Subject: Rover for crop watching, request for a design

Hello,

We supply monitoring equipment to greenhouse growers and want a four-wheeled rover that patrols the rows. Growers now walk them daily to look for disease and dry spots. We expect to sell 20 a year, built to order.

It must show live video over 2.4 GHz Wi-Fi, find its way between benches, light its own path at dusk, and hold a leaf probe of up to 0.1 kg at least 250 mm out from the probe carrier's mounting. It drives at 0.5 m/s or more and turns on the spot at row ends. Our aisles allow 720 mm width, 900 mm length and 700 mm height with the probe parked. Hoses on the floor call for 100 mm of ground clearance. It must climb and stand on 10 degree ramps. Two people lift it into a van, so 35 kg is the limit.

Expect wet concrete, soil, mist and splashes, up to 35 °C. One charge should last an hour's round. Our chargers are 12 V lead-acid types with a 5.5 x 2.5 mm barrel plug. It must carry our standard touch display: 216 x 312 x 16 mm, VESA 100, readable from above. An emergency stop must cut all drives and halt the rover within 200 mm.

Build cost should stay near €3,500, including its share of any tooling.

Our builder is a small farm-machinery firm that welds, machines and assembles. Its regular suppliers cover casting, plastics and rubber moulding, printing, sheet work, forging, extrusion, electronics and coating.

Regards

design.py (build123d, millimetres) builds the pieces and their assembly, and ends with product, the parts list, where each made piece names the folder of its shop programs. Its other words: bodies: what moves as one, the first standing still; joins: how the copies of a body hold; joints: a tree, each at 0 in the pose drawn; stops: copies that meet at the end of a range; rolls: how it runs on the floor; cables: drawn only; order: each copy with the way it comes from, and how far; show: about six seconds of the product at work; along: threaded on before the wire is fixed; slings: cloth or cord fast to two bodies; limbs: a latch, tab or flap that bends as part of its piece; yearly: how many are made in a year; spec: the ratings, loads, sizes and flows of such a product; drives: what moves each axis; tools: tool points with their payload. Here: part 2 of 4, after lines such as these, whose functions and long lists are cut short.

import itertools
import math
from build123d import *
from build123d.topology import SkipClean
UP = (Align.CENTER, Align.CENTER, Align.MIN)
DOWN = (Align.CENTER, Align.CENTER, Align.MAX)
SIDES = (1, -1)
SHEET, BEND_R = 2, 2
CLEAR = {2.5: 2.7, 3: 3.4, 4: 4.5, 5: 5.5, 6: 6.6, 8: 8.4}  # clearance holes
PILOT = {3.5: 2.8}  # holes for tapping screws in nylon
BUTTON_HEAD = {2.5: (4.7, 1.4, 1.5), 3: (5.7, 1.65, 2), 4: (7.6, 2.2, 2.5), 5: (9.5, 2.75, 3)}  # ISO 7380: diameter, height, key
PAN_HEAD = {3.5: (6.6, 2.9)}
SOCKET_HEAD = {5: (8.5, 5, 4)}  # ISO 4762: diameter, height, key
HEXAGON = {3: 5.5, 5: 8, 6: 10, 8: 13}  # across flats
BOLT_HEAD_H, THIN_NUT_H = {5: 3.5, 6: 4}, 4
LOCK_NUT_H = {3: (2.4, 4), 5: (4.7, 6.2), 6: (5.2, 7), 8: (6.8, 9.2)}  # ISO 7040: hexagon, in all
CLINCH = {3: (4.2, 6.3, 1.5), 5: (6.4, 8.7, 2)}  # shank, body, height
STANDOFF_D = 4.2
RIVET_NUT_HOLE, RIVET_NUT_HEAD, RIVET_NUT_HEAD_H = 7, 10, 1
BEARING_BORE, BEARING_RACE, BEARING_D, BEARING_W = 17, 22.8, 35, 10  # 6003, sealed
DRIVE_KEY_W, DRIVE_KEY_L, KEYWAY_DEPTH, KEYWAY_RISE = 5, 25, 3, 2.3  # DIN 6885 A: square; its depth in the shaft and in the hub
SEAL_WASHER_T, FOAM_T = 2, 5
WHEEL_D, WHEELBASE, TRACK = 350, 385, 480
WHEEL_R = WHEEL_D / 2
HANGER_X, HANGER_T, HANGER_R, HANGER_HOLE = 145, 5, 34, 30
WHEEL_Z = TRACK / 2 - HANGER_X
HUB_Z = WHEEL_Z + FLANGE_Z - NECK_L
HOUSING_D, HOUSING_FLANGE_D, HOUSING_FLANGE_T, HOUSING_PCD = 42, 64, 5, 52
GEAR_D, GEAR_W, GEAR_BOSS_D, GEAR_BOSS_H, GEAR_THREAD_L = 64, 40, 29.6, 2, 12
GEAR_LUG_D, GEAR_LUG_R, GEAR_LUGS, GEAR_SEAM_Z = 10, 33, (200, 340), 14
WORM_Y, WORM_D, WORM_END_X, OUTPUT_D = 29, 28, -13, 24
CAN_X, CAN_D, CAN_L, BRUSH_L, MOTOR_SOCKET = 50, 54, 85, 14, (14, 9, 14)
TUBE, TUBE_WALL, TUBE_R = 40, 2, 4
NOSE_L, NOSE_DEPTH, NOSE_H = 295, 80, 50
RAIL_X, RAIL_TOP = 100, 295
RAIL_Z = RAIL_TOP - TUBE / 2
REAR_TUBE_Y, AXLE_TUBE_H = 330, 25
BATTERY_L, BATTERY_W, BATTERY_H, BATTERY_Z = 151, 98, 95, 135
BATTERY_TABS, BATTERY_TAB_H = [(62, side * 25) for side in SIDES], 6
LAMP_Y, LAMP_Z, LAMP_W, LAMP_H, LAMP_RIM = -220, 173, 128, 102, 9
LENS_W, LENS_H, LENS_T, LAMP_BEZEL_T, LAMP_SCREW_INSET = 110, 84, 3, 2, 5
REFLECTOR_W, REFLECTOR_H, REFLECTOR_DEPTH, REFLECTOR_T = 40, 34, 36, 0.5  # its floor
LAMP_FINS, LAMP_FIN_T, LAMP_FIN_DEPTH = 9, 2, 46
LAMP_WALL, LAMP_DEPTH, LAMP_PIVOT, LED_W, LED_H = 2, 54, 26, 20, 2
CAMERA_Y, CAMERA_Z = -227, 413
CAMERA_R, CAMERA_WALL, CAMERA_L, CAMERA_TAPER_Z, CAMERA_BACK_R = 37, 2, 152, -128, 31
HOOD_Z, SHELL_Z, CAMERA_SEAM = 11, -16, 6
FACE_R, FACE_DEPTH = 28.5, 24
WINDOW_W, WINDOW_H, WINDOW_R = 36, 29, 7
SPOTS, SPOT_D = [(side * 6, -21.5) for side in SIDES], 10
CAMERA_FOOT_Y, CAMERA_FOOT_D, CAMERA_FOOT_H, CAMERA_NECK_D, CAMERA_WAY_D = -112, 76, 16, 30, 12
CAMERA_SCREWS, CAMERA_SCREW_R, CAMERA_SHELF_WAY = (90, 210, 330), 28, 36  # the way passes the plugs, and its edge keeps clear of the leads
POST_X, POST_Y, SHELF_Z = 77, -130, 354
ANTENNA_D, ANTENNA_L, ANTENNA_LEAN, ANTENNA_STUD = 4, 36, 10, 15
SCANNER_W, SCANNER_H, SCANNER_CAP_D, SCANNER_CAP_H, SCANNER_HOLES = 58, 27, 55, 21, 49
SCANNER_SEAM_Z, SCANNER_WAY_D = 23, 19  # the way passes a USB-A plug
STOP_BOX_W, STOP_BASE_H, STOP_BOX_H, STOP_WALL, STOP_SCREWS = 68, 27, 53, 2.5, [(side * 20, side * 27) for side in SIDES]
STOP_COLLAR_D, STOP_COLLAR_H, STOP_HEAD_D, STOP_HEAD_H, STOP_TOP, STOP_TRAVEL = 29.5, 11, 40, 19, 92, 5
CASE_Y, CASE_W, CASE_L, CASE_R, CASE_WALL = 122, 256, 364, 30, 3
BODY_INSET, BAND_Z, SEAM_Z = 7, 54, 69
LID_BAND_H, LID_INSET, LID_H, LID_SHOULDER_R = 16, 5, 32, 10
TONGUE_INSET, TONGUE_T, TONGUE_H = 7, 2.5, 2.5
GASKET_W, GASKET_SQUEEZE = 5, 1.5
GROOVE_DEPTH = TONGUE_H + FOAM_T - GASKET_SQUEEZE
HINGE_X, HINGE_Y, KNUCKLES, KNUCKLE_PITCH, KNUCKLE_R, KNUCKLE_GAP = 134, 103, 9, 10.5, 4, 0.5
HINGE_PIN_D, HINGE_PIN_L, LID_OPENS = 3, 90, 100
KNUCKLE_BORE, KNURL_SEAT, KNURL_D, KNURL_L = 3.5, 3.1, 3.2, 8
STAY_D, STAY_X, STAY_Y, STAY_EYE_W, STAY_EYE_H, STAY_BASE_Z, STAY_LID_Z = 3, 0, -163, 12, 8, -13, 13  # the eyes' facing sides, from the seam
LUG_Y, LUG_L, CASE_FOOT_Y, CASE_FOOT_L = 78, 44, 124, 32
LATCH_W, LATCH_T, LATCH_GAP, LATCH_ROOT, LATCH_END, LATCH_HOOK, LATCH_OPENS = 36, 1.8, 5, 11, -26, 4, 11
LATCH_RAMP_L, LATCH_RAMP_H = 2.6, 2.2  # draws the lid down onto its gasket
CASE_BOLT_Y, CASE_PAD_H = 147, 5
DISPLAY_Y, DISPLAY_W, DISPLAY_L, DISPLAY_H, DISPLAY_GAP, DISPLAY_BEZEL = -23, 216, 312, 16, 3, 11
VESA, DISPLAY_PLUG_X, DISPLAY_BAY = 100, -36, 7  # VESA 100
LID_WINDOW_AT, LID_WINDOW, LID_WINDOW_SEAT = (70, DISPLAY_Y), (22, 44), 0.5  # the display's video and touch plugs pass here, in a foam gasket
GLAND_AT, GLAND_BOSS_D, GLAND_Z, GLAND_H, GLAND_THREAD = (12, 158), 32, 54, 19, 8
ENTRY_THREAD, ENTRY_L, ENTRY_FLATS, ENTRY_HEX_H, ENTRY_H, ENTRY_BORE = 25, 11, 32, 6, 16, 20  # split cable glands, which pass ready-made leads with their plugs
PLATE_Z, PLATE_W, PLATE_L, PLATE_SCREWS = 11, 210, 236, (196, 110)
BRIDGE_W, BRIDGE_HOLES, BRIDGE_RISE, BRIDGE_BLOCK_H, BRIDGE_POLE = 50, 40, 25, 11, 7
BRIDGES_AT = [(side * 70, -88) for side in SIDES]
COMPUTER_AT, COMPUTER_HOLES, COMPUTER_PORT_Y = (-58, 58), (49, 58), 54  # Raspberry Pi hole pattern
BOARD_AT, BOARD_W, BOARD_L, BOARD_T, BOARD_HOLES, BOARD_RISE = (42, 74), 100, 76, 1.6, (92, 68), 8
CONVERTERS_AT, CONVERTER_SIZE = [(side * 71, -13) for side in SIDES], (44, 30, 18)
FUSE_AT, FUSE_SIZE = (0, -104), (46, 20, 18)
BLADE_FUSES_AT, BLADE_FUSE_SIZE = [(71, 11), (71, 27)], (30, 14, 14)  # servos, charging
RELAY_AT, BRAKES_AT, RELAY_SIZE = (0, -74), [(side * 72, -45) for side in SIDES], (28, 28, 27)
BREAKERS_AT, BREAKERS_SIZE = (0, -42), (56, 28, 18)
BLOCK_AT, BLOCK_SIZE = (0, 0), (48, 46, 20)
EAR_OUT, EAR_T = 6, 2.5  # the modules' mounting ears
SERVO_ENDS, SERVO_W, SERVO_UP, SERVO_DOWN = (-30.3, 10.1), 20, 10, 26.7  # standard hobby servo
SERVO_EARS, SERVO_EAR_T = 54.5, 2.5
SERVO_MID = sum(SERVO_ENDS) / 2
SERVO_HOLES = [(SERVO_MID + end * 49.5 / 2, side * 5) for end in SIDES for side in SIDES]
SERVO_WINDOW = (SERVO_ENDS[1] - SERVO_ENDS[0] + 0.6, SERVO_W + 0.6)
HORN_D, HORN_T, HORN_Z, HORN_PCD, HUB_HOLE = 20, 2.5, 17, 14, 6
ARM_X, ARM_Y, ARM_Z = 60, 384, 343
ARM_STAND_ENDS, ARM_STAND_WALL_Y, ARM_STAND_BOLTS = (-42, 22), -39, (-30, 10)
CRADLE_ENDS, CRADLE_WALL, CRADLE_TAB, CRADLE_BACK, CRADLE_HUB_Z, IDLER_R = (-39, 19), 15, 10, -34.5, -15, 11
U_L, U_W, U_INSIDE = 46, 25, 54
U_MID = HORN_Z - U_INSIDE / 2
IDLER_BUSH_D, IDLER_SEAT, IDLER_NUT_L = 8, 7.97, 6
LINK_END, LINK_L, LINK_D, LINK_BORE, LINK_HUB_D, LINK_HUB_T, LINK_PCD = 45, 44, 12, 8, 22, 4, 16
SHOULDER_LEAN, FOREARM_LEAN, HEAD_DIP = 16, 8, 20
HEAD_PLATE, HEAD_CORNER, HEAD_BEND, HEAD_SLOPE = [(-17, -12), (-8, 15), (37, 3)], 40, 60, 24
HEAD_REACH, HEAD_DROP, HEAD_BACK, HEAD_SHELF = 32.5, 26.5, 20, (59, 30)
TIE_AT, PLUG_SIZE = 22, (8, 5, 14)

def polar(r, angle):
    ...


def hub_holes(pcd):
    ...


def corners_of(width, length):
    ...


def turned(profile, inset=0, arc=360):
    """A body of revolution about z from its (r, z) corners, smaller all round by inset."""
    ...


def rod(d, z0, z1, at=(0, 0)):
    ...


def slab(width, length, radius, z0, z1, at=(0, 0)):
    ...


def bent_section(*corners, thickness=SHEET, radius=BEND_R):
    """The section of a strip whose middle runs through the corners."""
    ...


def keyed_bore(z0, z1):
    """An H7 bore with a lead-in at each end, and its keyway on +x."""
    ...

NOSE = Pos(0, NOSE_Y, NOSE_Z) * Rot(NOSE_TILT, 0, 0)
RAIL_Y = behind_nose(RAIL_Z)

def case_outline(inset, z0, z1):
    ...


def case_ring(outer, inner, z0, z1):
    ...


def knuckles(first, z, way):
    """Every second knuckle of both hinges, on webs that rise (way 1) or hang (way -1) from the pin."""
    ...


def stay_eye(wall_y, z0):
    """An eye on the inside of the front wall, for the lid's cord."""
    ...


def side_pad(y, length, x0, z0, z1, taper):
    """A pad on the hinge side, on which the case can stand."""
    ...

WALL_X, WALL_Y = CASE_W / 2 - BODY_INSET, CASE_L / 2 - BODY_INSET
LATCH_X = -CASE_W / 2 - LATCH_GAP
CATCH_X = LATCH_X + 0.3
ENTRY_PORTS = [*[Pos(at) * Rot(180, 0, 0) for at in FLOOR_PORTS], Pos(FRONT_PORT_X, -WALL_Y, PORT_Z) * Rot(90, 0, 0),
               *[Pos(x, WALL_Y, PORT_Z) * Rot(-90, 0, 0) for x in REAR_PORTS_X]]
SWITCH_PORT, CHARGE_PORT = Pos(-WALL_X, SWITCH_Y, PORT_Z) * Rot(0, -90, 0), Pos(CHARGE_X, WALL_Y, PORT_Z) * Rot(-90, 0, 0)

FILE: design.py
def make_case_base():
    with BuildPart() as base:
        add(case_outline(BODY_INSET, 0, SEAM_Z))
        fillet(base.edges().group_by(Axis.Z)[0], 8)
        add(case_outline(0, BAND_Z, SEAM_Z))
        add(case_ring(CASE_WALL - 0.5, BODY_INSET, BAND_Z, SEAM_Z - 4), mode=Mode.SUBTRACT)  # the band is a skirt
        add([side_pad(end * CASE_FOOT_Y, CASE_FOOT_L + 4, CASE_W / 2 - BODY_INSET - 1, 10, 46, 4) for end in SIDES])
        with BuildPart(mode=Mode.SUBTRACT) as room:
            add(case_outline(BODY_INSET + CASE_WALL, CASE_WALL, SEAM_Z))
            fillet(room.edges().group_by(Axis.Z)[0], 5)
        add(case_ring(TONGUE_INSET, TONGUE_INSET + TONGUE_T, SEAM_Z, SEAM_Z + TONGUE_H))
        add([knuckles(0, SEAM_Z, -1), stay_eye(1 - WALL_Y, SEAM_Z + STAY_BASE_Z - STAY_EYE_H)])
        for end in SIDES:  # catches for the latches
            with BuildSketch(Plane.XZ.offset(end * LUG_Y)):
                Polygon((-CASE_W / 2, BAND_Z), (-CASE_W / 2, BAND_Z + 9), (CATCH_X, BAND_Z + 3), (CATCH_X, BAND_Z), align=None)
            extrude(amount=LATCH_W / 2, both=True)
        for at in corners_of(2 * RAIL_X, 2 * CASE_BOLT_Y):
            add(rod(20, 1, CASE_PAD_H, at))
            add([rod(CLEAR[6], 0, CASE_PAD_H, at), rod(RIVET_NUT_HEAD + 2, 0, RIVET_NUT_HEAD_H, at)], mode=Mode.SUBTRACT)
        for at in corners_of(*PLATE_SCREWS):
            add(rod(10, 1, PLATE_Z, at))
            add(rod(PILOT[3.5], 2, PLATE_Z, at), mode=Mode.SUBTRACT)
        for ports, d in ((ENTRY_PORTS, ENTRY_THREAD + 0.3), ([SWITCH_PORT, CHARGE_PORT], 12.2)):
            with Locations(*ports):
                Hole(d / 2, CASE_WALL + 1)
    return base.part


GROOVE = (TONGUE_INSET + TONGUE_T / 2 - GASKET_W / 2, TONGUE_INSET + TONGUE_T / 2 + GASKET_W / 2)


def lid_window(grow, z0, z1, at=(0, 0)):
    return slab(LID_WINDOW[0] + 2 * grow, LID_WINDOW[1] + 2 * grow, 3 + grow, z0, z1, at)


def make_case_lid():
    catch, face, hook = BAND_Z - SEAM_Z - 0.1, LATCH_X - LATCH_T, CATCH_X + LATCH_HOOK
    vesa = [(x, DISPLAY_Y + y) for x, y in corners_of(VESA, VESA)]
    with BuildPart() as lid:
        add(case_outline(LID_INSET, 0, LID_H))
        fillet(lid.edges().group_by(Axis.Z)[-1], LID_SHOULDER_R)
        with BuildPart() as band:
            add(case_outline(0, 0, LID_BAND_H))
            fillet(band.edges().group_by(Axis.Z)[-1], 2.5)
            chamfer(band.edges().group_by(Axis.Z)[0], 0.7)
        add([side_pad(end * LUG_Y, LUG_L + 4, CASE_W / 2 - LID_INSET - 6, LID_BAND_H - 2, LID_H - 3, 3) for end in SIDES])
        with BuildPart() as boss:
            add(rod(GLAND_BOSS_D, LID_BAND_H, GLAND_Z, GLAND_AT))
            fillet(boss.edges().group_by(Axis.Z)[-1], 3)
        with BuildPart(mode=Mode.SUBTRACT) as room:
            add(case_outline(LID_INSET + CASE_WALL, GROOVE_DEPTH + 2, LID_H - CASE_WALL))
            fillet(room.edges().group_by(Axis.Z)[-1], LID_SHOULDER_R - CASE_WALL)
            add(case_outline(CASE_WALL, GROOVE_DEPTH + 2, LID_BAND_H - CASE_WALL))
            add(case_outline(GROOVE[1] + 2, 0, GROOVE_DEPTH + 2))
            add(rod(GLAND_BOSS_D - 5, LID_BAND_H, GLAND_Z - SHEET, GLAND_AT))
        add(case_ring(GROOVE[0] - 0.3, GROOVE[1] + 0.3, 0, GROOVE_DEPTH), mode=Mode.SUBTRACT)
        add([knuckles(1, 0, 1), stay_eye(LID_INSET + 1 - CASE_L / 2, STAY_LID_Z)])
        add([rod(22, LID_H - 1, LID_H + DISPLAY_GAP, at) for at in vesa])
        with Locations(*vesa):
            Hole(CLEAR[4] / 2)
        add(rod(GLAND_THREAD + 0.2, LID_H, GLAND_Z, GLAND_AT), mode=Mode.SUBTRACT)
        add([lid_window(0, LID_H - CASE_WALL, LID_H, LID_WINDOW_AT), lid_window(GASKET_W + 1.3, LID_H - LID_WINDOW_SEAT, LID_H, LID_WINDOW_AT)],
            mode=Mode.SUBTRACT)
        for end in SIDES:  # two latches spring over the base's band
            with BuildSketch(Plane.XZ.offset(end * LUG_Y)):
                Polygon((2 - CASE_W / 2, LID_BAND_H), (face, LID_BAND_H - 2), (face, LATCH_END + 3), (face - 3, LATCH_END + 1), (face - 3, LATCH_END),
                        (LATCH_X - 0.5, LATCH_END), (hook, catch - LATCH_RAMP_H - 0.8), (hook, catch - LATCH_RAMP_H), (hook - LATCH_RAMP_L, catch),
                        (LATCH_X, catch), (LATCH_X, LATCH_ROOT), (2 - CASE_W / 2, LATCH_ROOT + 0.5), align=None)
            extrude(amount=LATCH_W / 2, both=True)
    return lid.part


def make_lid_gasket():
    return case_ring(*GROOVE, 0, FOAM_T)


def make_display_gasket():
    with BuildPart() as gasket:
        add(lid_window(GASKET_W + 1, 0, FOAM_T))
        add(lid_window(1, 0, FOAM_T), mode=Mode.SUBTRACT)
    return gasket.part


def make_lid_stay():
    """A cord, knotted behind both eyes and folded along the front wall; it is taut when the lid is open."""
    base_eye, lid_eye = (Vector(STAY_X - HINGE_X, 0, z) for z in (STAY_BASE_Z, STAY_LID_Z))
    span = (lid_eye.rotate(Axis.Y, LID_OPENS) - base_eye).length
    bend, rise, step, low = 5, 7, 16, -40
    upright_runs = 2 * rise + (STAY_BASE_Z + rise - low) + (STAY_LID_Z - rise - low)
    far = (span - upright_runs + 6 * bend * (2 - math.pi / 2)) / 2
    ends = STAY_BASE_Z - STAY_EYE_H, STAY_LID_Z + STAY_EYE_H
    with BuildPart() as cord:
        with BuildLine(Plane.XZ):
            FilletPolyline((0, ends[0]), (0, STAY_BASE_Z + rise), (-step, STAY_BASE_Z + rise), (-step, low), (-far, low), (-far, STAY_LID_Z - rise),
                           (0, STAY_LID_Z - rise), (0, ends[1]), radius=bend)
        with BuildSketch(Plane.XY.offset(ends[0])):
            Circle(STAY_D / 2)
        sweep()
        for z, way in zip(ends, (-1, 1)):
            with BuildPart() as knot:
                add(rod(2.3 * STAY_D, z, z + way * 1.5 * STAY_D))
                fillet(knot.edges().filter_by(GeomType.CIRCLE), STAY_D / 2)
    return cord.part


def ears_of(at, size):
    return [(at[0] + side * (size[0] / 2 + EAR_OUT), at[1]) for side in SIDES]


def pattern_at(at, width, length):
    return [(at[0] + x, at[1] + y) for x, y in corners_of(width, length)]


MODULES = [(FUSE_AT, FUSE_SIZE), (BLOCK_AT, BLOCK_SIZE), (BREAKERS_AT, BREAKERS_SIZE), *[(at, RELAY_SIZE) for at in (RELAY_AT, *BRAKES_AT)],
           *[(at, CONVERTER_SIZE) for at in CONVERTERS_AT], *[(at, BLADE_FUSE_SIZE) for at in BLADE_FUSES_AT]]
MODULE_HOLES = [p for at, size in MODULES for p in ears_of(at, size)]
BRIDGE_POSTS = [p for at in BRIDGES_AT for p in pattern_at(at, BRIDGE_HOLES, BRIDGE_HOLES)]
BOARD_POSTS, COMPUTER_POSTS = pattern_at(BOARD_AT, *BOARD_HOLES), pattern_at(COMPUTER_AT, *COMPUTER_HOLES)


def make_electronics_plate():
    with BuildPart() as plate:
        add(slab(PLATE_W, PLATE_L, 8, 0, SHEET))
        with Locations(*MODULE_HOLES, *BRIDGE_POSTS, *BOARD_POSTS, *COMPUTER_POSTS):
            Hole(STANDOFF_D / 2)
        with Locations(*corners_of(*PLATE_SCREWS)):
            Hole(4 / 2)
    return plate.part


def make_controller_board():
    with BuildPart() as board:
        add(slab(BOARD_W, BOARD_L, 3, 0, BOARD_T))
        with Locations(*corners_of(*BOARD_HOLES)):
            Hole(3.2 / 2)
    return board.part


# Arm


def servo_seat(z0):
    """What a plate loses for a servo: the window, the notch for its lead and four holes."""
    with BuildPart() as seat:
        add(slab(*SERVO_WINDOW, 0.5, z0 - SHEET, z0, (SERVO_MID, 0)))
        add(slab(4, 3, 0.5, z0 - SHEET, z0, (SERVO_ENDS[1], 0)))
        add([rod(CLEAR[3], z0 - SHEET, z0, at) for at in SERVO_HOLES])
    return seat.part


def hub_pattern(plane, pcd, depth):
    """Four M3 clearance holes round a middle one, through a sheet that lies within depth of the plane."""
    with BuildPart() as holes:
        with Locations(plane):
            Cylinder(HUB_HOLE / 2, 2 * depth)
            with Locations(*hub_holes(pcd)):
                Cylinder(CLEAR[3] / 2, 2 * depth)
    return holes.part


def make_arm_stand():
    """The base servo's ears lie on z = 0."""
    foot_z, bolt_y = RAIL_TOP + RIVET_NUT_HEAD_H + SHEET / 2 - ARM_Z, REAR_TUBE_Y - ARM_Y
    with BuildPart() as stand:
        with BuildSketch(Plane.YZ.offset(ARM_STAND_ENDS[0])):
            add(bent_section((bolt_y - 12, foot_z), (ARM_STAND_WALL_Y, foot_z), (ARM_STAND_WALL_Y, -SHEET / 2), (SERVO_W / 2 + 7, -SHEET / 2)))
        extrude(amount=ARM_STAND_ENDS[1] - ARM_STAND_ENDS[0])
        ends = stand.edges().filter_by(Axis.Z).group_by(Axis.Y)
        fillet(ends[0] + ends[-1], 5)
        add(servo_seat(0), mode=Mode.SUBTRACT)
        with Locations(*[(x, bolt_y) for x in ARM_STAND_BOLTS]):
            Hole(CLEAR[5] / 2)
    return stand.part


def servo_cradle():
    """A channel round the servo: a wall at -y, two tabs under its ears and a flange for the idler."""
    wall, (x0, x1) = SHEET / 2 - CRADLE_WALL, CRADLE_ENDS
    bend = SHEET + BEND_R + 1
    with BuildPart() as cradle:
        with BuildSketch(Plane.YZ.offset(x0)):
            add(bent_section((CRADLE_TAB, -SHEET / 2), (wall, -SHEET / 2), (wall, CRADLE_BACK + SHEET / 2), (IDLER_R + 1, CRADLE_BACK + SHEET / 2)))
        extrude(amount=x1 - x0)
        fillet(cradle.edges().filter_by(Axis.Z).filter_by_position(Axis.Y, CRADLE_TAB - 0.1, CRADLE_TAB + 0.1), 2)
        with Locations((SERVO_MID, 0, 0)):
            Box(SERVO_WINDOW[0], 3 * CRADLE_WALL, 2 * bend, mode=Mode.SUBTRACT)
        with BuildSketch(Plane.XY.offset(CRADLE_BACK + bend)):
            Rectangle(-3 * x0, 3 * CRADLE_WALL)
            with Locations((0, -CRADLE_WALL)):
                SlotCenterToCenter(2 * CRADLE_WALL, 2 * IDLER_R, rotation=90, mode=Mode.SUBTRACT)
            Circle(STANDOFF_D / 2)
        extrude(amount=-bend, mode=Mode.SUBTRACT)
        add([rod(CLEAR[3], -SHEET, 0, at) for at in SERVO_HOLES], mode=Mode.SUBTRACT)
    return cradle.part


def make_shoulder_cradle():
    with BuildPart() as cradle:
        add(servo_cradle())
        add(hub_pattern(Plane((0, -CRADLE_WALL, CRADLE_HUB_Z), x_dir=(1, 0, 0), z_dir=(0, 1, 0)), HORN_PCD, SHEET + 1), mode=Mode.SUBTRACT)
    return cradle.part


def make_wrist_cradle():
    wall = SHEET / 2 - CRADLE_WALL
    with BuildPart() as cradle:
        add(servo_cradle())
        with BuildSketch(Plane.XY.offset(CRADLE_HUB_Z)):  # the end flange takes the tube
            add(bent_section((CRADLE_ENDS[0], wall), (SHEET / 2 - LINK_END, wall), (SHEET / 2 - LINK_END, LINK_HUB_D / 2)))
        extrude(amount=LINK_HUB_D / 2 - 0.5, both=True)
        fillet(cradle.edges().filter_by(Axis.X).filter_by_position(Axis.Y, LINK_HUB_D / 2 - 0.1, LINK_HUB_D / 2 + 0.1).group_by(Axis.X)[0], 4)
        add(hub_pattern(Plane((-LINK_END, 0, CRADLE_HUB_Z), x_dir=(0, 1, 0), z_dir=(1, 0, 0)), LINK_PCD, SHEET + 1), mode=Mode.SUBTRACT)
    return cradle.part


def make_elbow_cradle():
    with BuildPart() as cradle:
        add(make_wrist_cradle())
        mirror(about=Plane.XZ, mode=Mode.REPLACE)
    return cradle.part


def make_u_bracket():
    """x runs from the joint to the bracket's back."""
    horn_leg, idler_leg, back = HORN_Z + SHEET / 2, HORN_Z - U_INSIDE - SHEET / 2, U_L - SHEET / 2
    with BuildPart() as bracket:
        with BuildSketch(Plane.XZ):
            add(bent_section((0, horn_leg), (back, horn_leg), (back, idler_leg), (0, idler_leg)))
        extrude(amount=U_W / 2, both=True)
        add([rod(U_W, z - SHEET / 2, z + SHEET / 2) for z in (horn_leg, idler_leg)])
        add(hub_pattern(Plane.XY.offset(horn_leg), HORN_PCD, SHEET), mode=Mode.SUBTRACT)
        add(hub_pattern(Plane((back, 0, U_MID), x_dir=(0, 1, 0), z_dir=(1, 0, 0)), HORN_PCD, SHEET), mode=Mode.SUBTRACT)
        add(rod(IDLER_SEAT, idler_leg - SHEET, idler_leg + SHEET), mode=Mode.SUBTRACT)
    return bracket.part


def make_tube_link():
    with BuildPart() as link:
        Cylinder(LINK_D / 2, LINK_L, align=UP)
        add([rod(LINK_HUB_D, 0, LINK_HUB_T), rod(LINK_HUB_D, LINK_L - LINK_HUB_T, LINK_L)])
        rims = link.edges().filter_by(GeomType.CIRCLE).group_by(Axis.Z)
        chamfer(rims[0] + rims[-1], 0.3)
        Hole(LINK_BORE / 2)
        with Locations(*hub_holes(LINK_PCD)):
            Hole(3 / 2)  # M3
    return link.part


HEAD_LEVEL = Rot(0, 0, HEAD_DIP)
HEAD_WALL = HEAD_LEVEL * Pos(HEAD_CORNER, 0, HORN_Z + SHEET / 2) * Rot(0, -HEAD_BEND, 0)  # in the middle of the wall's thickness
HEAD_BAND = HEAD_WALL * Rot(0, 0, -HEAD_SLOPE)
HEAD_SEAT = HEAD_BAND * Plane((HEAD_REACH + SERVO_MID, -HEAD_DROP, -HEAD_BACK), x_dir=(-1, 0, 0), z_dir=(0, 1, 0)).location  # under the servo's ears


def make_head_bracket():
    """The wall guards the end servo's horn, and stays just under its face."""
    middle, flat, end = HORN_Z + SHEET / 2, HEAD_CORNER - HEAD_PLATE[-1][0], HEAD_REACH + HEAD_SHELF[0] / 2
    top, bottom = HORN_Z - 0.5 - HEAD_DROP, BEND_R - HEAD_DROP
    along, drop = polar(1, HEAD_SLOPE)
    high, low = ((edge - flat * drop) / along for edge in (top, bottom))  # where the wall's edges leave the first bend
    out = polar(flat, HEAD_BEND)
    with BuildPart() as bracket:
        with BuildSketch(Plane(HEAD_LEVEL).offset(HORN_Z)) as plate:
            Polygon(*HEAD_PLATE[::-1], (HEAD_CORNER - flat, low), align=None)
            fillet(plate.vertices().filter_by_position(Axis.X, -HEAD_CORNER, 0), 7)
        extrude(amount=SHEET)
        with BuildSketch(Plane(HEAD_LEVEL * Plane.XZ.offset(-high).location)):
            add(bent_section((HEAD_CORNER - flat, middle), (HEAD_CORNER, middle), (HEAD_CORNER + out[0], middle + out[1])))
        extrude(amount=high - low)
        with BuildSketch(Plane(HEAD_BAND)) as wall:
            Polygon((flat * along - high * drop, top), (flat * along - low * drop, bottom), (end, bottom), (end, top), align=None)
            fillet(wall.vertices().group_by(Axis.X)[-1].sort_by(Axis.Y)[-1], 2)
        extrude(amount=SHEET / 2, both=True)
        with BuildSketch(Plane(HEAD_BAND * Plane.YZ.offset(end).location)):
            add(bent_section((bottom + 1, 0), (-HEAD_DROP - SHEET / 2, 0), (-HEAD_DROP - SHEET / 2, -HEAD_BACK / 2)))
        extrude(amount=HEAD_REACH / 2 + SHEET - end)
        with BuildSketch(Plane(HEAD_SEAT)):
            with Locations((SERVO_MID, 0)):
                RectangleRounded(*HEAD_SHELF, 3)
        extrude(amount=-SHEET)
        add(HEAD_SEAT * servo_seat(0), mode=Mode.SUBTRACT)
        add(hub_pattern(Plane.XY.offset(middle), HORN_PCD, SHEET), mode=Mode.SUBTRACT)
    return bracket.part


# Bought: fasteners and bearings


def shank(d, length):
    return [(0, 0), (0, -length), (0.38 * d, -length), (d / 2, 0.12 * d - length), (d / 2, 0)]


def hexagon(flats, z0, z1):
    corner = flats / math.sqrt(3)
    bevel = 0.8 * (corner - flats / 2)
    with BuildPart() as body:
        with BuildSketch(Plane.XY.offset(z0)):
            RegularPolygon(flats / 2, 6, major_radius=False)
        extrude(amount=z1 - z0)
        add(turned([(0, z0), (flats / 2 - 0.05, z0), (corner + 0.1, z0 + bevel), (corner + 0.1, z1 - bevel), (flats / 2 - 0.05, z1), (0, z1)]),
            mode=Mode.INTERSECT)
    return body.part


def make_button_screw(d, length):
    head, high, key = BUTTON_HEAD[d]
    with BuildPart() as screw:
        with BuildSketch(Plane.XZ):
            with BuildLine():
                Polyline((0.65 * key, high), (0, high), *shank(d, length)[1:], (head / 2, 0), (head / 2, 0.15 * high))
                SagittaArc((head / 2, 0.15 * high), (0.65 * key, high), -0.12 * high)
            make_face()
        revolve(axis=Axis.Z)
        with BuildSketch(Plane.XY.offset(high)):
            RegularPolygon(key / 2, 6, major_radius=False)
        extrude(amount=-0.6 * high, mode=Mode.SUBTRACT)
    return screw.part


def make_socket_screw(d, length):
    head, high, key = SOCKET_HEAD[d]
    with BuildPart() as screw:
        add(turned([*shank(d, length)[1:], (head / 2, 0), (head / 2, 0.9 * high), (0.45 * head, high), (0, high)]))
        with BuildSketch(Plane.XY.offset(high)):
            RegularPolygon(key / 2, 6, major_radius=False)
        extrude(amount=-0.55 * high, mode=Mode.SUBTRACT)
    return screw.part


def make_tapping_screw(d, length):
    head, high = PAN_HEAD[d]
    with BuildPart() as screw:
        add(turned([(0, -length), (0.1 * d, -length), (d / 2, 0.8 * d - length), (d / 2, 0), (head / 2, 0), (head / 2, 0.55 * high),
                    (0.34 * head, high), (0, high)]))
        with Locations((0, 0, high)):
            for turn in (0, 90):
                Box(d, 0.22 * d, high, rotation=(0, 0, turn), mode=Mode.SUBTRACT)
    return screw.part


def make_hex_bolt(d, length):
    with BuildPart() as bolt:
        add([hexagon(HEXAGON[d], 0, BOLT_HEAD_H[d]), turned(shank(d, length))])
    return bolt.part


def make_thin_nut(d):
    with BuildPart() as nut:
        add(hexagon(HEXAGON[d], 0, THIN_NUT_H))
        Hole(d / 2)
    return nut.part


def make_lock_nut(d):
    low, high = LOCK_NUT_H[d]
    with BuildPart() as nut:
        add([hexagon(HEXAGON[d], 0, low), turned([(0, low), (0.47 * HEXAGON[d], low), (0.4 * HEXAGON[d], high), (0, high)])])
        Hole(d / 2)
    return nut.part


def make_sleeve(bore, d, length):
    """A washer, a standoff or a bearing's ring."""
    with BuildPart() as sleeve:
        Cylinder(d / 2, length, align=UP)
        Hole(bore / 2)
    return sleeve.part


def make_clinch_nut(d):
    neck, body, high = CLINCH[d]
    with BuildPart() as nut:
        add([rod(neck, -0.9, 0), rod(body, 0, high)])
        Hole(d / 2)
    return nut.part


def make_rivet_nut():
    with BuildPart() as nut:
        add([rod(RIVET_NUT_HEAD, 0, RIVET_NUT_HEAD_H), rod(RIVET_NUT_HOLE - 0.1, -12, 0)])
        chamfer(nut.edges().group_by(Axis.Z)[0], 0.4)
        Hole(5 / 2)
    return nut.part


def make_dowel(d, length):
    with BuildPart() as pin:
        Cylinder(d / 2, length, align=UP)
        chamfer(pin.edges().filter_by(GeomType.CIRCLE), d / 10)
    return pin.part


def make_hinge_pin():
    with BuildPart() as pin:
        add(make_dowel(HINGE_PIN_D, HINGE_PIN_L))
        add(make_dowel(KNURL_D, KNURL_L))  # the knurl, drawn plain
    return pin.part


def make_drive_key():
    with BuildPart() as key:
        with BuildSketch():
            SlotOverall(DRIVE_KEY_L, DRIVE_KEY_W)
        extrude(amount=DRIVE_KEY_W)
        rims = key.edges().group_by(Axis.Z)
        chamfer(rims[0] + rims[-1], 0.3)
    return key.part


def make_idler_bush():
    with BuildPart() as bush:
        add([rod(12, 0, 2), rod(IDLER_BUSH_D, -2, 0)])
        Hole(4 / 2)
        rims = bush.edges().filter_by(GeomType.CIRCLE).group_by(Axis.Z)
        chamfer(rims[0] + rims[-1], 0.2)
    return bush.part


def make_idler_screw():
    with BuildPart() as screw:
        add(turned([(0, -7), (1.2, -7), (1.5, -6.7), (1.5, -1.5), (1.1, -1.5), (1.1, 0), (2, 0), (2, 6), (3.5, 6), (3.5, 8.7), (3.2, 9), (0, 9)]))
        with BuildSketch(Plane.XY.offset(9)):
            RegularPolygon(1, 6, major_radius=False)
        extrude(amount=-1.5, mode=Mode.SUBTRACT)
    return screw.part


def make_entry_gland():
    """Its two halves close round the insert; drawn as one"""
    with BuildPart() as gland:
        add(rod(ENTRY_FLATS - 2, 0, ENTRY_H))
        fillet(gland.edges().group_by(Axis.Z)[-1], 2)
        add([rod(ENTRY_THREAD, -ENTRY_L, 0), hexagon(ENTRY_FLATS, 0, ENTRY_HEX_H)])
        add([rod(ENTRY_BORE, 2, ENTRY_H), rod(ENTRY_BORE - 2, -ENTRY_L, 2)], mode=Mode.SUBTRACT)
    return gland.part


def make_entry_nut():
    with BuildPart() as nut:
        add(hexagon(ENTRY_FLATS, 0, ENTRY_HEX_H))
        Hole(ENTRY_THREAD / 2)
    return nut.part


def insert_holes(insert):
    circle, leads = insert
    return [polar(circle / 2, 360 / len(leads) * k) for k in range(len(leads))]


def make_insert(insert):
    """Each hole is slit to the rim, so that its lead is laid in from the side; the slits aren't drawn"""
    with BuildPart() as rubber:
        add(rod(ENTRY_BORE + 0.4, 2, ENTRY_H))
        add([rod(d, 2, ENTRY_H, at) for at, d in zip(insert_holes(insert), insert[1])], mode=Mode.SUBTRACT)
    return rubber.part


def make_gland():
    with BuildPart() as gland:
        add([rod(GLAND_THREAD, -7, 5), hexagon(11, 0, 3), turned([(0, 5), (5.2, 5), (5.2, 14), (3.2, GLAND_H), (0, GLAND_H)])])
        Hole(4 / 2)
    return gland.part


def make_cable_tie():
    """Round the tube at the origin and the plug beside it."""
    reach = LINK_D / 2 + PLUG_SIZE[1]
    with BuildPart() as tie:
        with BuildSketch():
            for grow, mode in ((1, Mode.ADD), (0, Mode.SUBTRACT)):
                Circle(LINK_D / 2 + grow, mode=mode)
                Rectangle(PLUG_SIZE[0] + 2 * grow, reach + grow, align=(Align.CENTER, Align.MIN), mode=mode)
            with Locations((-PLUG_SIZE[0] / 2 - 2.5, reach)):
                Rectangle(4, 4)
        extrude(amount=2.5 / 2, both=True)
    return tie.part


def make_lead_plug():
    return slab(*PLUG_SIZE[:2], 0.3, -PLUG_SIZE[2] / 2, PLUG_SIZE[2] / 2)


# Bought: motors and servos


GEAR_THREADS = [((*at, side * GEAR_W / 2), (*at, side * (GEAR_W / 2 - GEAR_THREAD_L))) for side in SIDES for at in hub_holes(HOUSING_PCD)]
MOTOR_SOCKET_AT = (CAN_X - BRUSH_L / 2, WORM_Y + CAN_D / 2 + MOTOR_SOCKET[1] / 2)


def make_gear_motor():
    """A die-cast head round the worm wheel, the worm's barrel on top of it, the brush holder with its socket, and the closed can."""
    half, back = GEAR_W / 2, CAN_X + CAN_L
    with BuildPart() as case:
        Cylinder(GEAR_D / 2, GEAR_W)
        with Locations(*[polar(GEAR_LUG_R, a) for a in GEAR_LUGS]):
            Cylinder(GEAR_LUG_D / 2, 2 * GEAR_SEAM_Z)
        fillet(case.edges().filter_by(GeomType.CIRCLE).filter_by(lambda e: abs(e.center().Z) > half - 0.1), 1.5)
        with Locations((0, 0, -GEAR_SEAM_Z), (0, 0, GEAR_SEAM_Z)):  # the covers' seams
            Torus(GEAR_D / 2 + 0.1, 0.5, mode=Mode.SUBTRACT)
        with Locations(Plane((0, WORM_Y, 0), z_dir=(1, 0, 0))):
            add(turned([(0, WORM_END_X), (WORM_D / 2 - 3, WORM_END_X), (WORM_D / 2, WORM_END_X + 3), (WORM_D / 2, CAN_X - BRUSH_L - 8),
                        (CAN_D / 2 - 7, CAN_X - BRUSH_L), (CAN_D / 2 + 1, CAN_X - BRUSH_L), (CAN_D / 2 + 1, CAN_X), (CAN_D / 2, CAN_X), (CAN_D / 2, back - 4),
                        (CAN_D / 2 - 4, back), (9, back), (8, back + 5), (0, back + 5)]))
        with Locations(MOTOR_SOCKET_AT):
            Box(MOTOR_SOCKET[0], MOTOR_SOCKET[1] + 4, MOTOR_SOCKET[2])
        Cylinder(GEAR_BOSS_D / 2, GEAR_W + 2 * GEAR_BOSS_H)
        add([rod(OUTPUT_D + 0.1, -GEAR_W, GEAR_W), *[rod(5, a[2], b[2], a[:2]) for a, b in GEAR_THREADS]], mode=Mode.SUBTRACT)
    return case.part


def make_gear_motor_output():
    half = GEAR_W / 2 + GEAR_BOSS_H
    with BuildPart() as sleeve:
        Cylinder(OUTPUT_D / 2, 2 * half)
        add(keyed_bore(-half, half), mode=Mode.SUBTRACT)
    return sleeve.part


def make_servo():
    length = SERVO_ENDS[1] - SERVO_ENDS[0]
    with BuildPart() as case:
        add(slab(length, SERVO_W, 1, -SERVO_DOWN, SERVO_UP, (SERVO_MID, 0)))
        for z in (-22, 4.8):  # seams between floor, middle and lid
            add(slab(length + 1, SERVO_W + 1, 1, z, z + 0.3, (SERVO_MID, 0)), mode=Mode.SUBTRACT)
            add(slab(length - 0.5, SERVO_W - 0.5, 1, z, z + 0.3, (SERVO_MID, 0)))
        add(slab(SERVO_EARS, SERVO_W, 1.6, 0, SERVO_EAR_T, (SERVO_MID, 0)))
        add([rod(4.4, 0, SERVO_EAR_T, at) for at in SERVO_HOLES], mode=Mode.SUBTRACT)
        add([rod(13, SERVO_UP, SERVO_UP + 1.6), rod(10, SERVO_UP, SERVO_UP + 1.6, (-8, 0))])
        add(rod(6, SERVO_UP - 2, HORN_Z), mode=Mode.SUBTRACT)
    return case.part


def make_servo_output():
    """The 25-tooth spline with its round aluminium horn and sunk screw, as one piece"""
    with BuildPart() as output:
        add([rod(5.9, SERVO_UP - 1.9, HORN_Z), rod(9, SERVO_UP + 2, HORN_Z), rod(HORN_D, HORN_Z - HORN_T, HORN_Z)])
        add(rod(6, HORN_Z - 2, HORN_Z), mode=Mode.SUBTRACT)
        add(rod(5.4, HORN_Z - 2, HORN_Z - 0.3))
        with Locations(*hub_holes(HORN_PCD)):
            Hole(3 / 2)
    return output.part


# Bought: camera, scanner, antenna, lamp and display

LAMP_SCREWS = corners_of(LAMP_W - 2 * LAMP_SCREW_INSET, LAMP_H - 2 * LAMP_SCREW_INSET)
REFLECTOR_RIM_Z = -LAMP_BEZEL_T - LENS_T

def make_camera_shell():
    def cup(inset):
        with BuildPart() as body:
            add(turned([(0, inset - CAMERA_L), (CAMERA_BACK_R - inset, inset - CAMERA_L), (CAMERA_R - inset, CAMERA_TAPER_Z),
                        (CAMERA_R - inset, HOOD_Z + inset), (0, HOOD_Z + inset)]))
            fillet(body.edges().filter_by(GeomType.CIRCLE).group_by(Axis.Z)[0], 10 - inset)
        return body.part

    with BuildPart() as shell:
        add(cup(0))
        add(cup(CAMERA_WALL), mode=Mode.SUBTRACT)
        with BuildSketch(Plane.YZ):  # the hood stands out over the face
            with BuildLine():
                Polyline((CAMERA_R + 1, HOOD_Z), (CAMERA_R + 1, HOOD_Z + 5), (-CAMERA_R - 1, HOOD_Z + 5), (-CAMERA_R - 1, SHELL_Z + 3))
                Spline((-CAMERA_R - 1, SHELL_Z + 3), (0, SHELL_Z), (22, SHELL_Z + 7), (CAMERA_R + 1, HOOD_Z))
            make_face()
        extrude(amount=CAMERA_L, both=True, mode=Mode.SUBTRACT)
        with Locations(*[(side * CAMERA_R, CAMERA_SEAM, 0) for side in SIDES]):
            Box(2, 0.6, -2 * CAMERA_TAPER_Z, mode=Mode.SUBTRACT)
        with Locations(Plane((0, -CAMERA_R, CAMERA_Y - CAMERA_FOOT_Y), z_dir=(0, -1, 0))):
            Hole(CAMERA_WAY_D / 2, 2 * CAMERA_WALL)
    return shell.part


def make_camera_foot():
    r, neck, axis = CAMERA_FOOT_D / 2, CAMERA_NECK_D / 2, CAMERA_Z - SHELF_Z
    with BuildPart() as foot:
        add(turned([(0, 0), (r, 0), (r, CAMERA_FOOT_H), (r - 3, CAMERA_FOOT_H + 2), (neck, CAMERA_FOOT_H + 5), (neck, axis), (0, axis)]))
        with Locations((0, 0, axis)):
            Cylinder(CAMERA_R, CAMERA_L, rotation=(90, 0, 0), mode=Mode.SUBTRACT)
        add([rod(CAMERA_WAY_D, 0, axis), rod(2 * CAMERA_SCREW_R - 12, 0, CAMERA_FOOT_H)], mode=Mode.SUBTRACT)
        add([rod(4, 0, 10, polar(CAMERA_SCREW_R, a)) for a in CAMERA_SCREWS], mode=Mode.SUBTRACT)
    return foot.part


def make_camera_face():
    r = CAMERA_R - CAMERA_WALL
    with BuildPart() as face:
        with BuildSketch(Plane.XZ):
            with BuildLine():
                Polyline((FACE_R, 0), (0, 0), (0, -4), (FACE_R - 2, -4), (r - 2, SHELL_Z), (r - 2, -FACE_DEPTH), (r, -FACE_DEPTH), (r, SHELL_Z + 2))
                SagittaArc((r, SHELL_Z + 2), (FACE_R, 0), -1.6)
            make_face()
        revolve(axis=Axis.Z)
        add([rod(5, -FACE_DEPTH - 6, -3, at) for at in corners_of(38, 34)])  # posts for the board
        add([slab(WINDOW_W + 2, WINDOW_H + 2, WINDOW_R + 1, -0.8, 0), slab(WINDOW_W, WINDOW_H, WINDOW_R, -2.5, 0), rod(22, -4, 0)], mode=Mode.SUBTRACT)
        add([rod(SPOT_D, -2.5, 0, at) for at in SPOTS], mode=Mode.SUBTRACT)
    return face.part


def make_camera_window():
    return slab(WINDOW_W, WINDOW_H, WINDOW_R, -2.5, -1)


def make_camera_spot():
    with BuildPart() as lens:
        add(rod(SPOT_D, -2.5, 0))
        fillet(lens.edges().group_by(Axis.Z)[-1], 2)
    return lens.part


def make_camera_board():
    top = -FACE_DEPTH - 6
    with BuildPart() as board:
        add([slab(44, 40, 3, top - 1.6, top), slab(20, 20, 1, top, top + 9), rod(14, top, -9), rod(17, -9, -5)])
        add(rod(10, -6, -5), mode=Mode.SUBTRACT)
    return board.part


def make_scanner():
    with BuildPart() as scanner:
        add(slab(SCANNER_W, SCANNER_W, 4, 0, SCANNER_H))
        chamfer(scanner.edges().group_by(Axis.Z)[-1], 1)
        add(slab(SCANNER_W + 1, SCANNER_W + 1, 4, SCANNER_SEAM_Z, SCANNER_SEAM_Z + 0.6), mode=Mode.SUBTRACT)  # seam under the cover
        add(slab(SCANNER_W - 1, SCANNER_W - 1, 3.5, SCANNER_SEAM_Z, SCANNER_SEAM_Z + 0.6))
        with BuildPart() as cap:
            add(rod(SCANNER_CAP_D, SCANNER_H, SCANNER_H + SCANNER_CAP_H))
            fillet(cap.edges().group_by(Axis.Z)[-1], 4)
        add([rod(3, 0, 6, at) for at in corners_of(SCANNER_HOLES, SCANNER_HOLES)], mode=Mode.SUBTRACT)
    return scanner.part


def make_antenna():
    with BuildPart() as antenna:
        add([rod(5, -ANTENNA_STUD, 0), turned([(0, 0), (4.5, 0), (4.5, 3), (2.5, 6), (0, 6)])])
        with Locations(Pos(0, 0, 3) * Rot(0, -ANTENNA_LEAN, 0)):
            add(make_dowel(ANTENNA_D, ANTENNA_L))
    return antenna.part


def lamp_funnel(grow):
    """The room inside the reflector, larger all round by grow."""
    with BuildPart() as funnel:
        for z, width, height in ((REFLECTOR_RIM_Z, LENS_W, LENS_H), (-REFLECTOR_DEPTH - grow, REFLECTOR_W, REFLECTOR_H)):
            with BuildSketch(Plane.XY.offset(z)):
                RectangleRounded(width + 3 * grow, height + 3 * grow, 1 + grow)
        loft(ruled=True)
    return funnel.part


def make_lamp_housing():
    fin_top = LAMP_H / 2 - LAMP_SCREW_INSET
    with BuildPart() as lamp:
        add([slab(LAMP_W, LAMP_H, 5, -LAMP_RIM, -LAMP_BEZEL_T), lamp_funnel(REFLECTOR_T + LAMP_WALL)])
        add(slab(REFLECTOR_W + 8, REFLECTOR_H + 8, 4, -LAMP_DEPTH, -REFLECTOR_DEPTH))  # the potted driver's box
        with BuildPart(mode=Mode.PRIVATE) as fin:
            with BuildSketch(Plane.YZ):
                Polygon((fin_top, -LAMP_RIM), (-fin_top, -LAMP_RIM), (4 - fin_top, -LAMP_FIN_DEPTH), (fin_top - 4, -LAMP_FIN_DEPTH), align=None)
            extrude(amount=LAMP_FIN_T / 2, both=True)
        with GridLocations((LENS_W - 12) / (LAMP_FINS - 1), 0, LAMP_FINS, 1):
            add(fin.part)
        with Locations((0, 0, -LAMP_PIVOT)):
            Cylinder(7, LENS_W, rotation=(0, 90, 0))
        add([slab(LENS_W + 5, LENS_H + 5, 3, REFLECTOR_RIM_Z, 0), lamp_funnel(REFLECTOR_T)], mode=Mode.SUBTRACT)
        add([rod(3, 1 - LAMP_RIM, 0, at) for at in LAMP_SCREWS], mode=Mode.SUBTRACT)
        with Locations(*[Plane((side * LENS_W / 2, 0, -LAMP_PIVOT), z_dir=(side, 0, 0)) for side in SIDES]):
            Hole(5 / 2, 10)
    return lamp.part


def make_lamp_bezel():
    with BuildPart() as bezel:
        add(slab(LAMP_W, LAMP_H, 5, -LAMP_BEZEL_T, 0))
        chamfer(bezel.edges().group_by(Axis.Z)[-1], 1)
        add(slab(LENS_W, LENS_H, 1, -LAMP_BEZEL_T, 0), mode=Mode.SUBTRACT)
        with Locations(*LAMP_SCREWS):
            Hole(CLEAR[3] / 2)
    return bezel.part


def make_lamp_reflector():
    with BuildPart() as reflector:
        add(lamp_funnel(REFLECTOR_T))
        add([lamp_funnel(0), slab(LED_W + 1, LED_W + 1, 1, -LAMP_DEPTH, 0)], mode=Mode.SUBTRACT)
    return reflector.part


def make_lamp_led():
    floor = -REFLECTOR_DEPTH - REFLECTOR_T
    with BuildPart() as led:
        add([slab(LED_W, LED_W, 1, floor, floor + LED_H / 2), rod(LED_W - 4, floor, floor + LED_H)])
    return led.part


def make_lamp_glass():
    return slab(LENS_W + 4, LENS_H + 4, 3, REFLECTOR_RIM_Z, -LAMP_BEZEL_T)


def make_display():
    with BuildPart() as frame:
        add(slab(DISPLAY_W, DISPLAY_L, 12, 0, DISPLAY_H))
        rims = frame.edges().group_by(Axis.Z)
        fillet(rims[0] + rims[-1], 3)
        add(slab(DISPLAY_W + 1, DISPLAY_L + 1, 12, 7.7, 8.3), mode=Mode.SUBTRACT)  # seam
        add(slab(DISPLAY_W - 1, DISPLAY_L - 1, 11.5, 7.7, 8.3))
        rim = DISPLAY_BEZEL - 1.2  # room round the glass
        add(slab(DISPLAY_W - 2 * rim, DISPLAY_L - 2 * rim, 4, DISPLAY_H - 2.5, DISPLAY_H), mode=Mode.SUBTRACT)
        add(slab(12, 12, 2, 3, DISPLAY_H - 3, (DISPLAY_PLUG_X, DISPLAY_L / 2 + 4)))
        add([slab(8, 3, 1, 9.5, DISPLAY_H - 3, (x, -DISPLAY_L / 2)) for x in (68, 80)])  # buttons
        add([rod(4, 0, 8, at) for at in corners_of(VESA, VESA)], mode=Mode.SUBTRACT)
        add(lid_window(0, 0, DISPLAY_BAY, (LID_WINDOW_AT[0], LID_WINDOW_AT[1] - DISPLAY_Y)), mode=Mode.SUBTRACT)  # bay of the video and touch sockets
    return frame.part


def make_display_glass():
    return slab(DISPLAY_W - 2 * DISPLAY_BEZEL, DISPLAY_L - 2 * DISPLAY_BEZEL, 3, DISPLAY_H - 2.5, DISPLAY_H - 0.5)


# Bought: battery and electrics


def make_battery():
    with BuildPart() as battery:
        add(slab(BATTERY_L, BATTERY_W, 3, 0, BATTERY_H))
        chamfer(battery.edges().group_by(Axis.Z)[0] + battery.edges().group_by(Axis.Z)[-1], 1.5)
        add([slab(0.8, 6.3, 0.1, BATTERY_H, BATTERY_H + BATTERY_TAB_H, at) for at in BATTERY_TABS])
    return battery.part


def make_bridge():
    with BuildPart() as bridge:
        add(slab(BRIDGE_W, BRIDGE_W, 2, 0, BOARD_T))
        add(slab(4 * BRIDGE_POLE, 9, 0.5, BOARD_T, BOARD_T + BRIDGE_BLOCK_H, (0, -20)))  # screw terminals
        add([slab(10, 13, 0.3, BOARD_T, BOARD_T + 4.4, (x, -2)) for x in (-8, 8)])  # half bridges
        add([slab(11, 5, 0.3, BOARD_T, BOARD_T + BRIDGE_BLOCK_H, (0, 21)), rod(10, BOARD_T, 14, (-11, 12))])
        with Locations(*corners_of(BRIDGE_HOLES, BRIDGE_HOLES)):
            Hole(3.2 / 2)
    return bridge.part


def make_bridge_sink():
    with BuildPart() as sink:
        Box(32, BRIDGE_W, 3, align=DOWN)
        with GridLocations(5, 0, 7, 1):
            Box(2, BRIDGE_W, BRIDGE_RISE - 5, align=DOWN)
    return sink.part


# The computer's ports: two USB stacks and the network socket face +y, power and video +x
USB_X, USB_Z, NETWORK_X, NETWORK_Z, SIDE_PORT_X, SIDE_PORT_Z, SIDE_PORTS_Y = (19, 1), (5.6, 14.1), -18, 8, 29, 3.1, (-21.3, -6.5)
USB_SHELL, USB_GRIP, NETWORK_SHELL, NETWORK_GRIP = (12, 4.5, 9), (16, 8, 28), (11.7, 8, 12), (13, 10, 24)  # USB-A and RJ45: wide, high, long
SIDE_SHELL, SIDE_GRIP, SIDE_RISE, COAX_NUT_L = (6.5, 2.3, 5), (11, 6, 10), 17, 8  # USB-C and micro-HDMI are drawn alike
SOCKET_PINCH = 0.06
USB_PORTS = [Plane((x, COMPUTER_PORT_Y, z), x_dir=(-1, 0, 0), z_dir=(0, 1, 0)).location for x in USB_X for z in USB_Z]
NETWORK_PORT = Plane((NETWORK_X, COMPUTER_PORT_Y, NETWORK_Z), x_dir=(-1, 0, 0), z_dir=(0, 1, 0)).location
SIDE_PORTS = [Plane((SIDE_PORT_X, y, SIDE_PORT_Z), x_dir=(0, 1, 0), z_dir=(1, 0, 0)).location for y in SIDE_PORTS_Y]


def plug_shell(shell, pinch=0):
    return slab(shell[0], shell[1] - pinch, 0.3, -shell[2], 0)


def make_computer():
    """About its four holes."""
    with BuildPart() as board:
        add(slab(56, 85, 3, 0, 1.4, (0, 10)))
        add([slab(15, 15, 0.5, 1.4, 9, (-4, -3)), slab(5, 51, 0.3, 1.4, 10, (-24.5, 0))])
        add([slab(8, 9, 0.3, 1.4, 2 * SIDE_PORT_Z - 1.4, (SIDE_PORT_X - 4, y)) for y in SIDE_PORTS_Y])
        add([port * plug_shell(SIDE_SHELL, SOCKET_PINCH) for port in SIDE_PORTS], mode=Mode.SUBTRACT)
        with Locations(*corners_of(*COMPUTER_HOLES)):
            Hole(CLEAR[2.5] / 2)
    return board.part


def make_computer_socket():
    with BuildPart() as socket:
        add(slab(14.5, 18, 0.5, 1.4, 17.4, (0, COMPUTER_PORT_Y - 9)))
        add([Pos(-USB_X[0], 0) * port * plug_shell(USB_SHELL, SOCKET_PINCH) for port in USB_PORTS[:2]], mode=Mode.SUBTRACT)
    return socket.part


def make_network_socket():
    with BuildPart() as socket:
        add(slab(16, 21, 0.5, 1.4, 15, (NETWORK_X, COMPUTER_PORT_Y - 10.5)))
        add(NETWORK_PORT * plug_shell(NETWORK_SHELL, SOCKET_PINCH), mode=Mode.SUBTRACT)
    return socket.part


def make_plug(shell, grip):
    """The socket's mouth is z = 0."""
    with BuildPart() as plug:
        add([plug_shell(shell), slab(*grip[:2], 2, 0, grip[2])])
    return plug.part


def make_angled_plug():
    with BuildPart() as plug:
        add(make_plug(SIDE_SHELL, SIDE_GRIP))
        with Locations((0, 0, SIDE_GRIP[2] / 2)):
            Cylinder(4, SIDE_RISE, rotation=(-90, 0, 0), align=UP)
    return plug.part


def make_radio():
    with BuildPart() as radio:
        add([make_plug(USB_SHELL, USB_GRIP), hexagon(7, USB_GRIP[2] - 1, USB_GRIP[2] + COAX_NUT_L)])  # with the coax's nut on its socket
    return radio.part


def eared_box(size):
    length, width, height = size
    with BuildPart() as box:
        add([slab(length, width, 2, 0, height), slab(length + 4 * EAR_OUT - 2, 12, 4, 0, EAR_T)])
        with Locations(*ears_of((0, 0), size)):
            Hole(CLEAR[3] / 2)
    return box.part


def make_converter():
    with BuildPart() as converter:
        add(eared_box(CONVERTER_SIZE))
        with Locations((0, 0, CONVERTER_SIZE[2])):
            with GridLocations(4, 0, 7, 1):
                Box(2, CONVERTER_SIZE[1], 8, mode=Mode.SUBTRACT)
    return converter.part


FUSE_STUD_X, BLADE_TAB_X, RELAY_TABS = 15, 12, {"in": (0, -8), "out": (0, 8), "coil": (9, 0), "coil return": (-9, 0)}
CHANGEOVER_TABS = {**RELAY_TABS, "rest": (0, 0)}
BREAKER_WAYS, BREAKER_ROW = [side * x for side in SIDES for x in (21, 7)], 10  # each side's two ways share a pair of studs
BLOCK_STUDS, BLOCK_WAYS = {"plus": (-14, -16), "minus": (14, -16)}, [(x, 17) for x in (-18, -6, 6, 18)]
TERMINAL_H = 7


def make_fuse_holder():
    top = FUSE_SIZE[2]
    with BuildPart() as holder:
        add([eared_box(FUSE_SIZE), slab(14, 12, 1, top, top + 5), *[rod(5, top, top + TERMINAL_H, (side * FUSE_STUD_X, 0)) for side in SIDES]])
    return holder.part


def make_blade_holder():
    top = BLADE_FUSE_SIZE[2]
    with BuildPart() as holder:
        add([eared_box(BLADE_FUSE_SIZE), slab(19, 5, 1, top, top + 6)])
        add([slab(0.8, 6.3, 0.1, top, top + TERMINAL_H, (side * BLADE_TAB_X, 0)) for side in SIDES])
    return holder.part


def make_relay(tabs):
    top = RELAY_SIZE[2]
    with BuildPart() as relay:
        add([eared_box(RELAY_SIZE), *[slab(*((6.3, 0.8) if x == 0 else (0.8, 6.3)), 0.1, top, top + TERMINAL_H, (x, y)) for x, y in tabs.values()]])
    return relay.part


def make_fuse_block():
    top = BLOCK_SIZE[2]
    with BuildPart() as block:
        add([eared_box(BLOCK_SIZE), *[rod(8, top, top + TERMINAL_H, at) for at in BLOCK_STUDS.values()]])
        for x, y in BLOCK_WAYS:  # a blade fuse and a two-pole plug for each way
            add([slab(5, 17, 1, top, top + 5, (x, 0)), slab(9, 6, 0.5, top, top + TERMINAL_H, (x, y))])
    return block.part


def make_breaker_block():
    top = BREAKERS_SIZE[2]
    with BuildPart() as block:
        add(eared_box(BREAKERS_SIZE))
        for x in BREAKER_WAYS:  # a motor's keyed two-pole plug, its breaker, and a stud
            add([slab(10, 6, 0.5, top, top + TERMINAL_H, (x, -BREAKER_ROW)), slab(12.5, 4.5, 1, top, top + 16, (x, 0)),
                 rod(6, top, top + TERMINAL_H, (x, BREAKER_ROW))])
    return block.part


SWITCH_PIVOT_Z, SWITCH_THROW, SWITCH_TABS, SWITCH_DEPTH = 5, 20, (-7, 7), 31
CHARGE_DEPTH = 18.5


def make_switch():
    """The wall's outer face is z = 0."""
    with BuildPart() as switch:
        add([slab(29, 17.5, 1, 8 - SWITCH_DEPTH, -CASE_WALL), rod(12, -CASE_WALL, 9)])
        add([slab(0.8, 6.3, 0.1, -SWITCH_DEPTH, 8 - SWITCH_DEPTH, (x, 0)) for x in SWITCH_TABS])
        add(rod(8.7, 0, 9), mode=Mode.SUBTRACT)
    return switch.part


def make_switch_lever():
    with BuildPart() as lever:
        with Locations(Pos(0, 0, SWITCH_PIVOT_Z) * Rot(0, -SWITCH_THROW / 2, 0)):
            add(turned([(0, -3), (3, -3), (4.2, -1), (4.2, 1), (1.8, 3.5), (2.5, 17), (1.6, 18.5), (0, 18.5)]))
    return lever.part


def make_panel_nut(d):
    with BuildPart() as nut:
        add(hexagon(d + 3, 0, 3))
        Hole(d / 2)
    return nut.part


def make_stop_box():
    with BuildPart() as box:
        add(slab(STOP_BOX_W, STOP_BOX_W, 5, 0, STOP_BASE_H))
        add(slab(STOP_BOX_W - 2 * STOP_WALL, STOP_BOX_W - 2 * STOP_WALL, 3, STOP_WALL, STOP_BASE_H), mode=Mode.SUBTRACT)
        with Locations(*[Plane((0, end * STOP_BOX_W / 2, STOP_BASE_H / 2), z_dir=(0, end, 0)) for end in SIDES]):  # the M20 knock-outs stay shut
            Hole(20.4 / 2, 0.8)
        with Locations(*STOP_SCREWS):
            Hole(CLEAR[4] / 2)
        Hole(GLAND_THREAD / 2 + 0.1)
    return box.part


def make_stop_box_lid():
    with BuildPart() as lid:
        add(slab(STOP_BOX_W, STOP_BOX_W, 5, STOP_BASE_H, STOP_BOX_H))
        fillet(lid.edges().group_by(Axis.Z)[-1], 2)
        add(slab(STOP_BOX_W - 2 * STOP_WALL, STOP_BOX_W - 2 * STOP_WALL, 3, STOP_BASE_H, STOP_BOX_H - STOP_WALL), mode=Mode.SUBTRACT)
        add([rod(6, STOP_BOX_H - 1.5, STOP_BOX_H, at) for at in corners_of(STOP_BOX_W - 13, STOP_BOX_W - 13)], mode=Mode.SUBTRACT)  # screws
        Hole(22.2 / 2)
    return lid.part


def make_stop_body():
    top = STOP_BOX_H + STOP_COLLAR_H
    with BuildPart() as body:
        add(rod(STOP_COLLAR_D, STOP_BOX_H, top))
        fillet(body.edges().group_by(Axis.Z)[-1], 1.2)
        add([rod(22, STOP_BASE_H, STOP_BOX_H), rod(STOP_COLLAR_D, STOP_BOX_H - 9, STOP_BOX_H - STOP_WALL)])
        add(rod(18.3, top - STOP_TRAVEL - 1, top), mode=Mode.SUBTRACT)
    return body.part


def make_stop_head():
    with BuildPart() as head:
        add(rod(STOP_HEAD_D, STOP_TOP - STOP_HEAD_H, STOP_TOP))
        fillet(head.edges().group_by(Axis.Z)[-1], STOP_HEAD_H / 2)
        fillet(head.edges().group_by(Axis.Z)[0], 1.5)
        add(rod(18, STOP_BOX_H + STOP_COLLAR_H - 1, STOP_TOP - STOP_HEAD_H))
    return head.part


def make_charge_socket():
    with BuildPart() as socket:
        add([rod(13.8, 0, 2), rod(12, -14, 0), *[slab(2.2, 0.4, 0.1, -CHARGE_DEPTH, -14, (0, y)) for y in (-2, 2)]])
        add(rod(6.3, -8, 2), mode=Mode.SUBTRACT)
        add(rod(2.45, -8, 1))
    return socket.part


def make_charge_cap():
    """It plugs the socket's mouth and lies on its flange; its tether isn't drawn"""
    with BuildPart() as cap:
        add([rod(15, 2, 5), slab(6, 14, 2, 3.5, 5, (0, -6))])
        add(rod(7.1, -2, 2))
        add(rod(3, -2, 1.5), mode=Mode.SUBTRACT)
    return cap.part


# Where things stand

FLIP = Rot(180, 0, 0)


def spread(place, points, z=0, turn=Location()):
    return [place * Pos(x, y, z) * turn for x, y in points]


def across(at, lean):
    """An arm joint's frame: z along the rover's x, and x leaning forward from upright."""
    return Plane(at, x_dir=(0, *polar(1, 90 + lean)), z_dir=(1, 0, 0)).location


# Each corner: side, end, and how far its wheel stands turned
CORNERS = {"front left": (1, -1, 83), "rear left": (1, 1, 60), "front right": (-1, -1, 22), "rear right": (-1, 1, 0)}
DRIVES = [Plane((side * HANGER_X, end * WHEELBASE / 2, WHEEL_R), x_dir=(0, -end, 0), z_dir=(side, 0, 0)).location for side, end, _ in CORNERS.values()]
AXLES = [drive * Rot(0, 0, turn) for drive, (_, _, turn) in zip(DRIVES, CORNERS.values())]
WHEELS = [axle * Pos(0, 0, WHEEL_Z) for axle in AXLES]
HANGERS, GEAR_MOTORS = ([Plane((side * x + end * shift, end * WHEELBASE / 2, WHEEL_R), x_dir=(0, -end, 0), z_dir=(-end, 0, 0)).location
                         for side, end, _ in CORNERS.values()]
                        for x, shift in ((HANGER_X - HANGER_T / 2, HANGER_T / 2), (HANGER_X - HANGER_T - GEAR_W / 2, 0)))
BEARINGS = [axle * Pos(0, 0, z) for axle in AXLES for z in (0, HUB_Z - BEARING_W)]

LOWER_TUBE = NOSE * Pos(0, NOSE_DEPTH / 2, -NOSE_H / 2)
UPPER_TUBE = NOSE * Pos(0, NOSE_DEPTH - TUBE / 2, TUBE / 2)
RAILS = [Pos(side * RAIL_X, RAIL_Y, RAIL_Z) for side in SIDES]
REAR_TUBE = Pos(0, REAR_TUBE_Y, RAIL_Z)
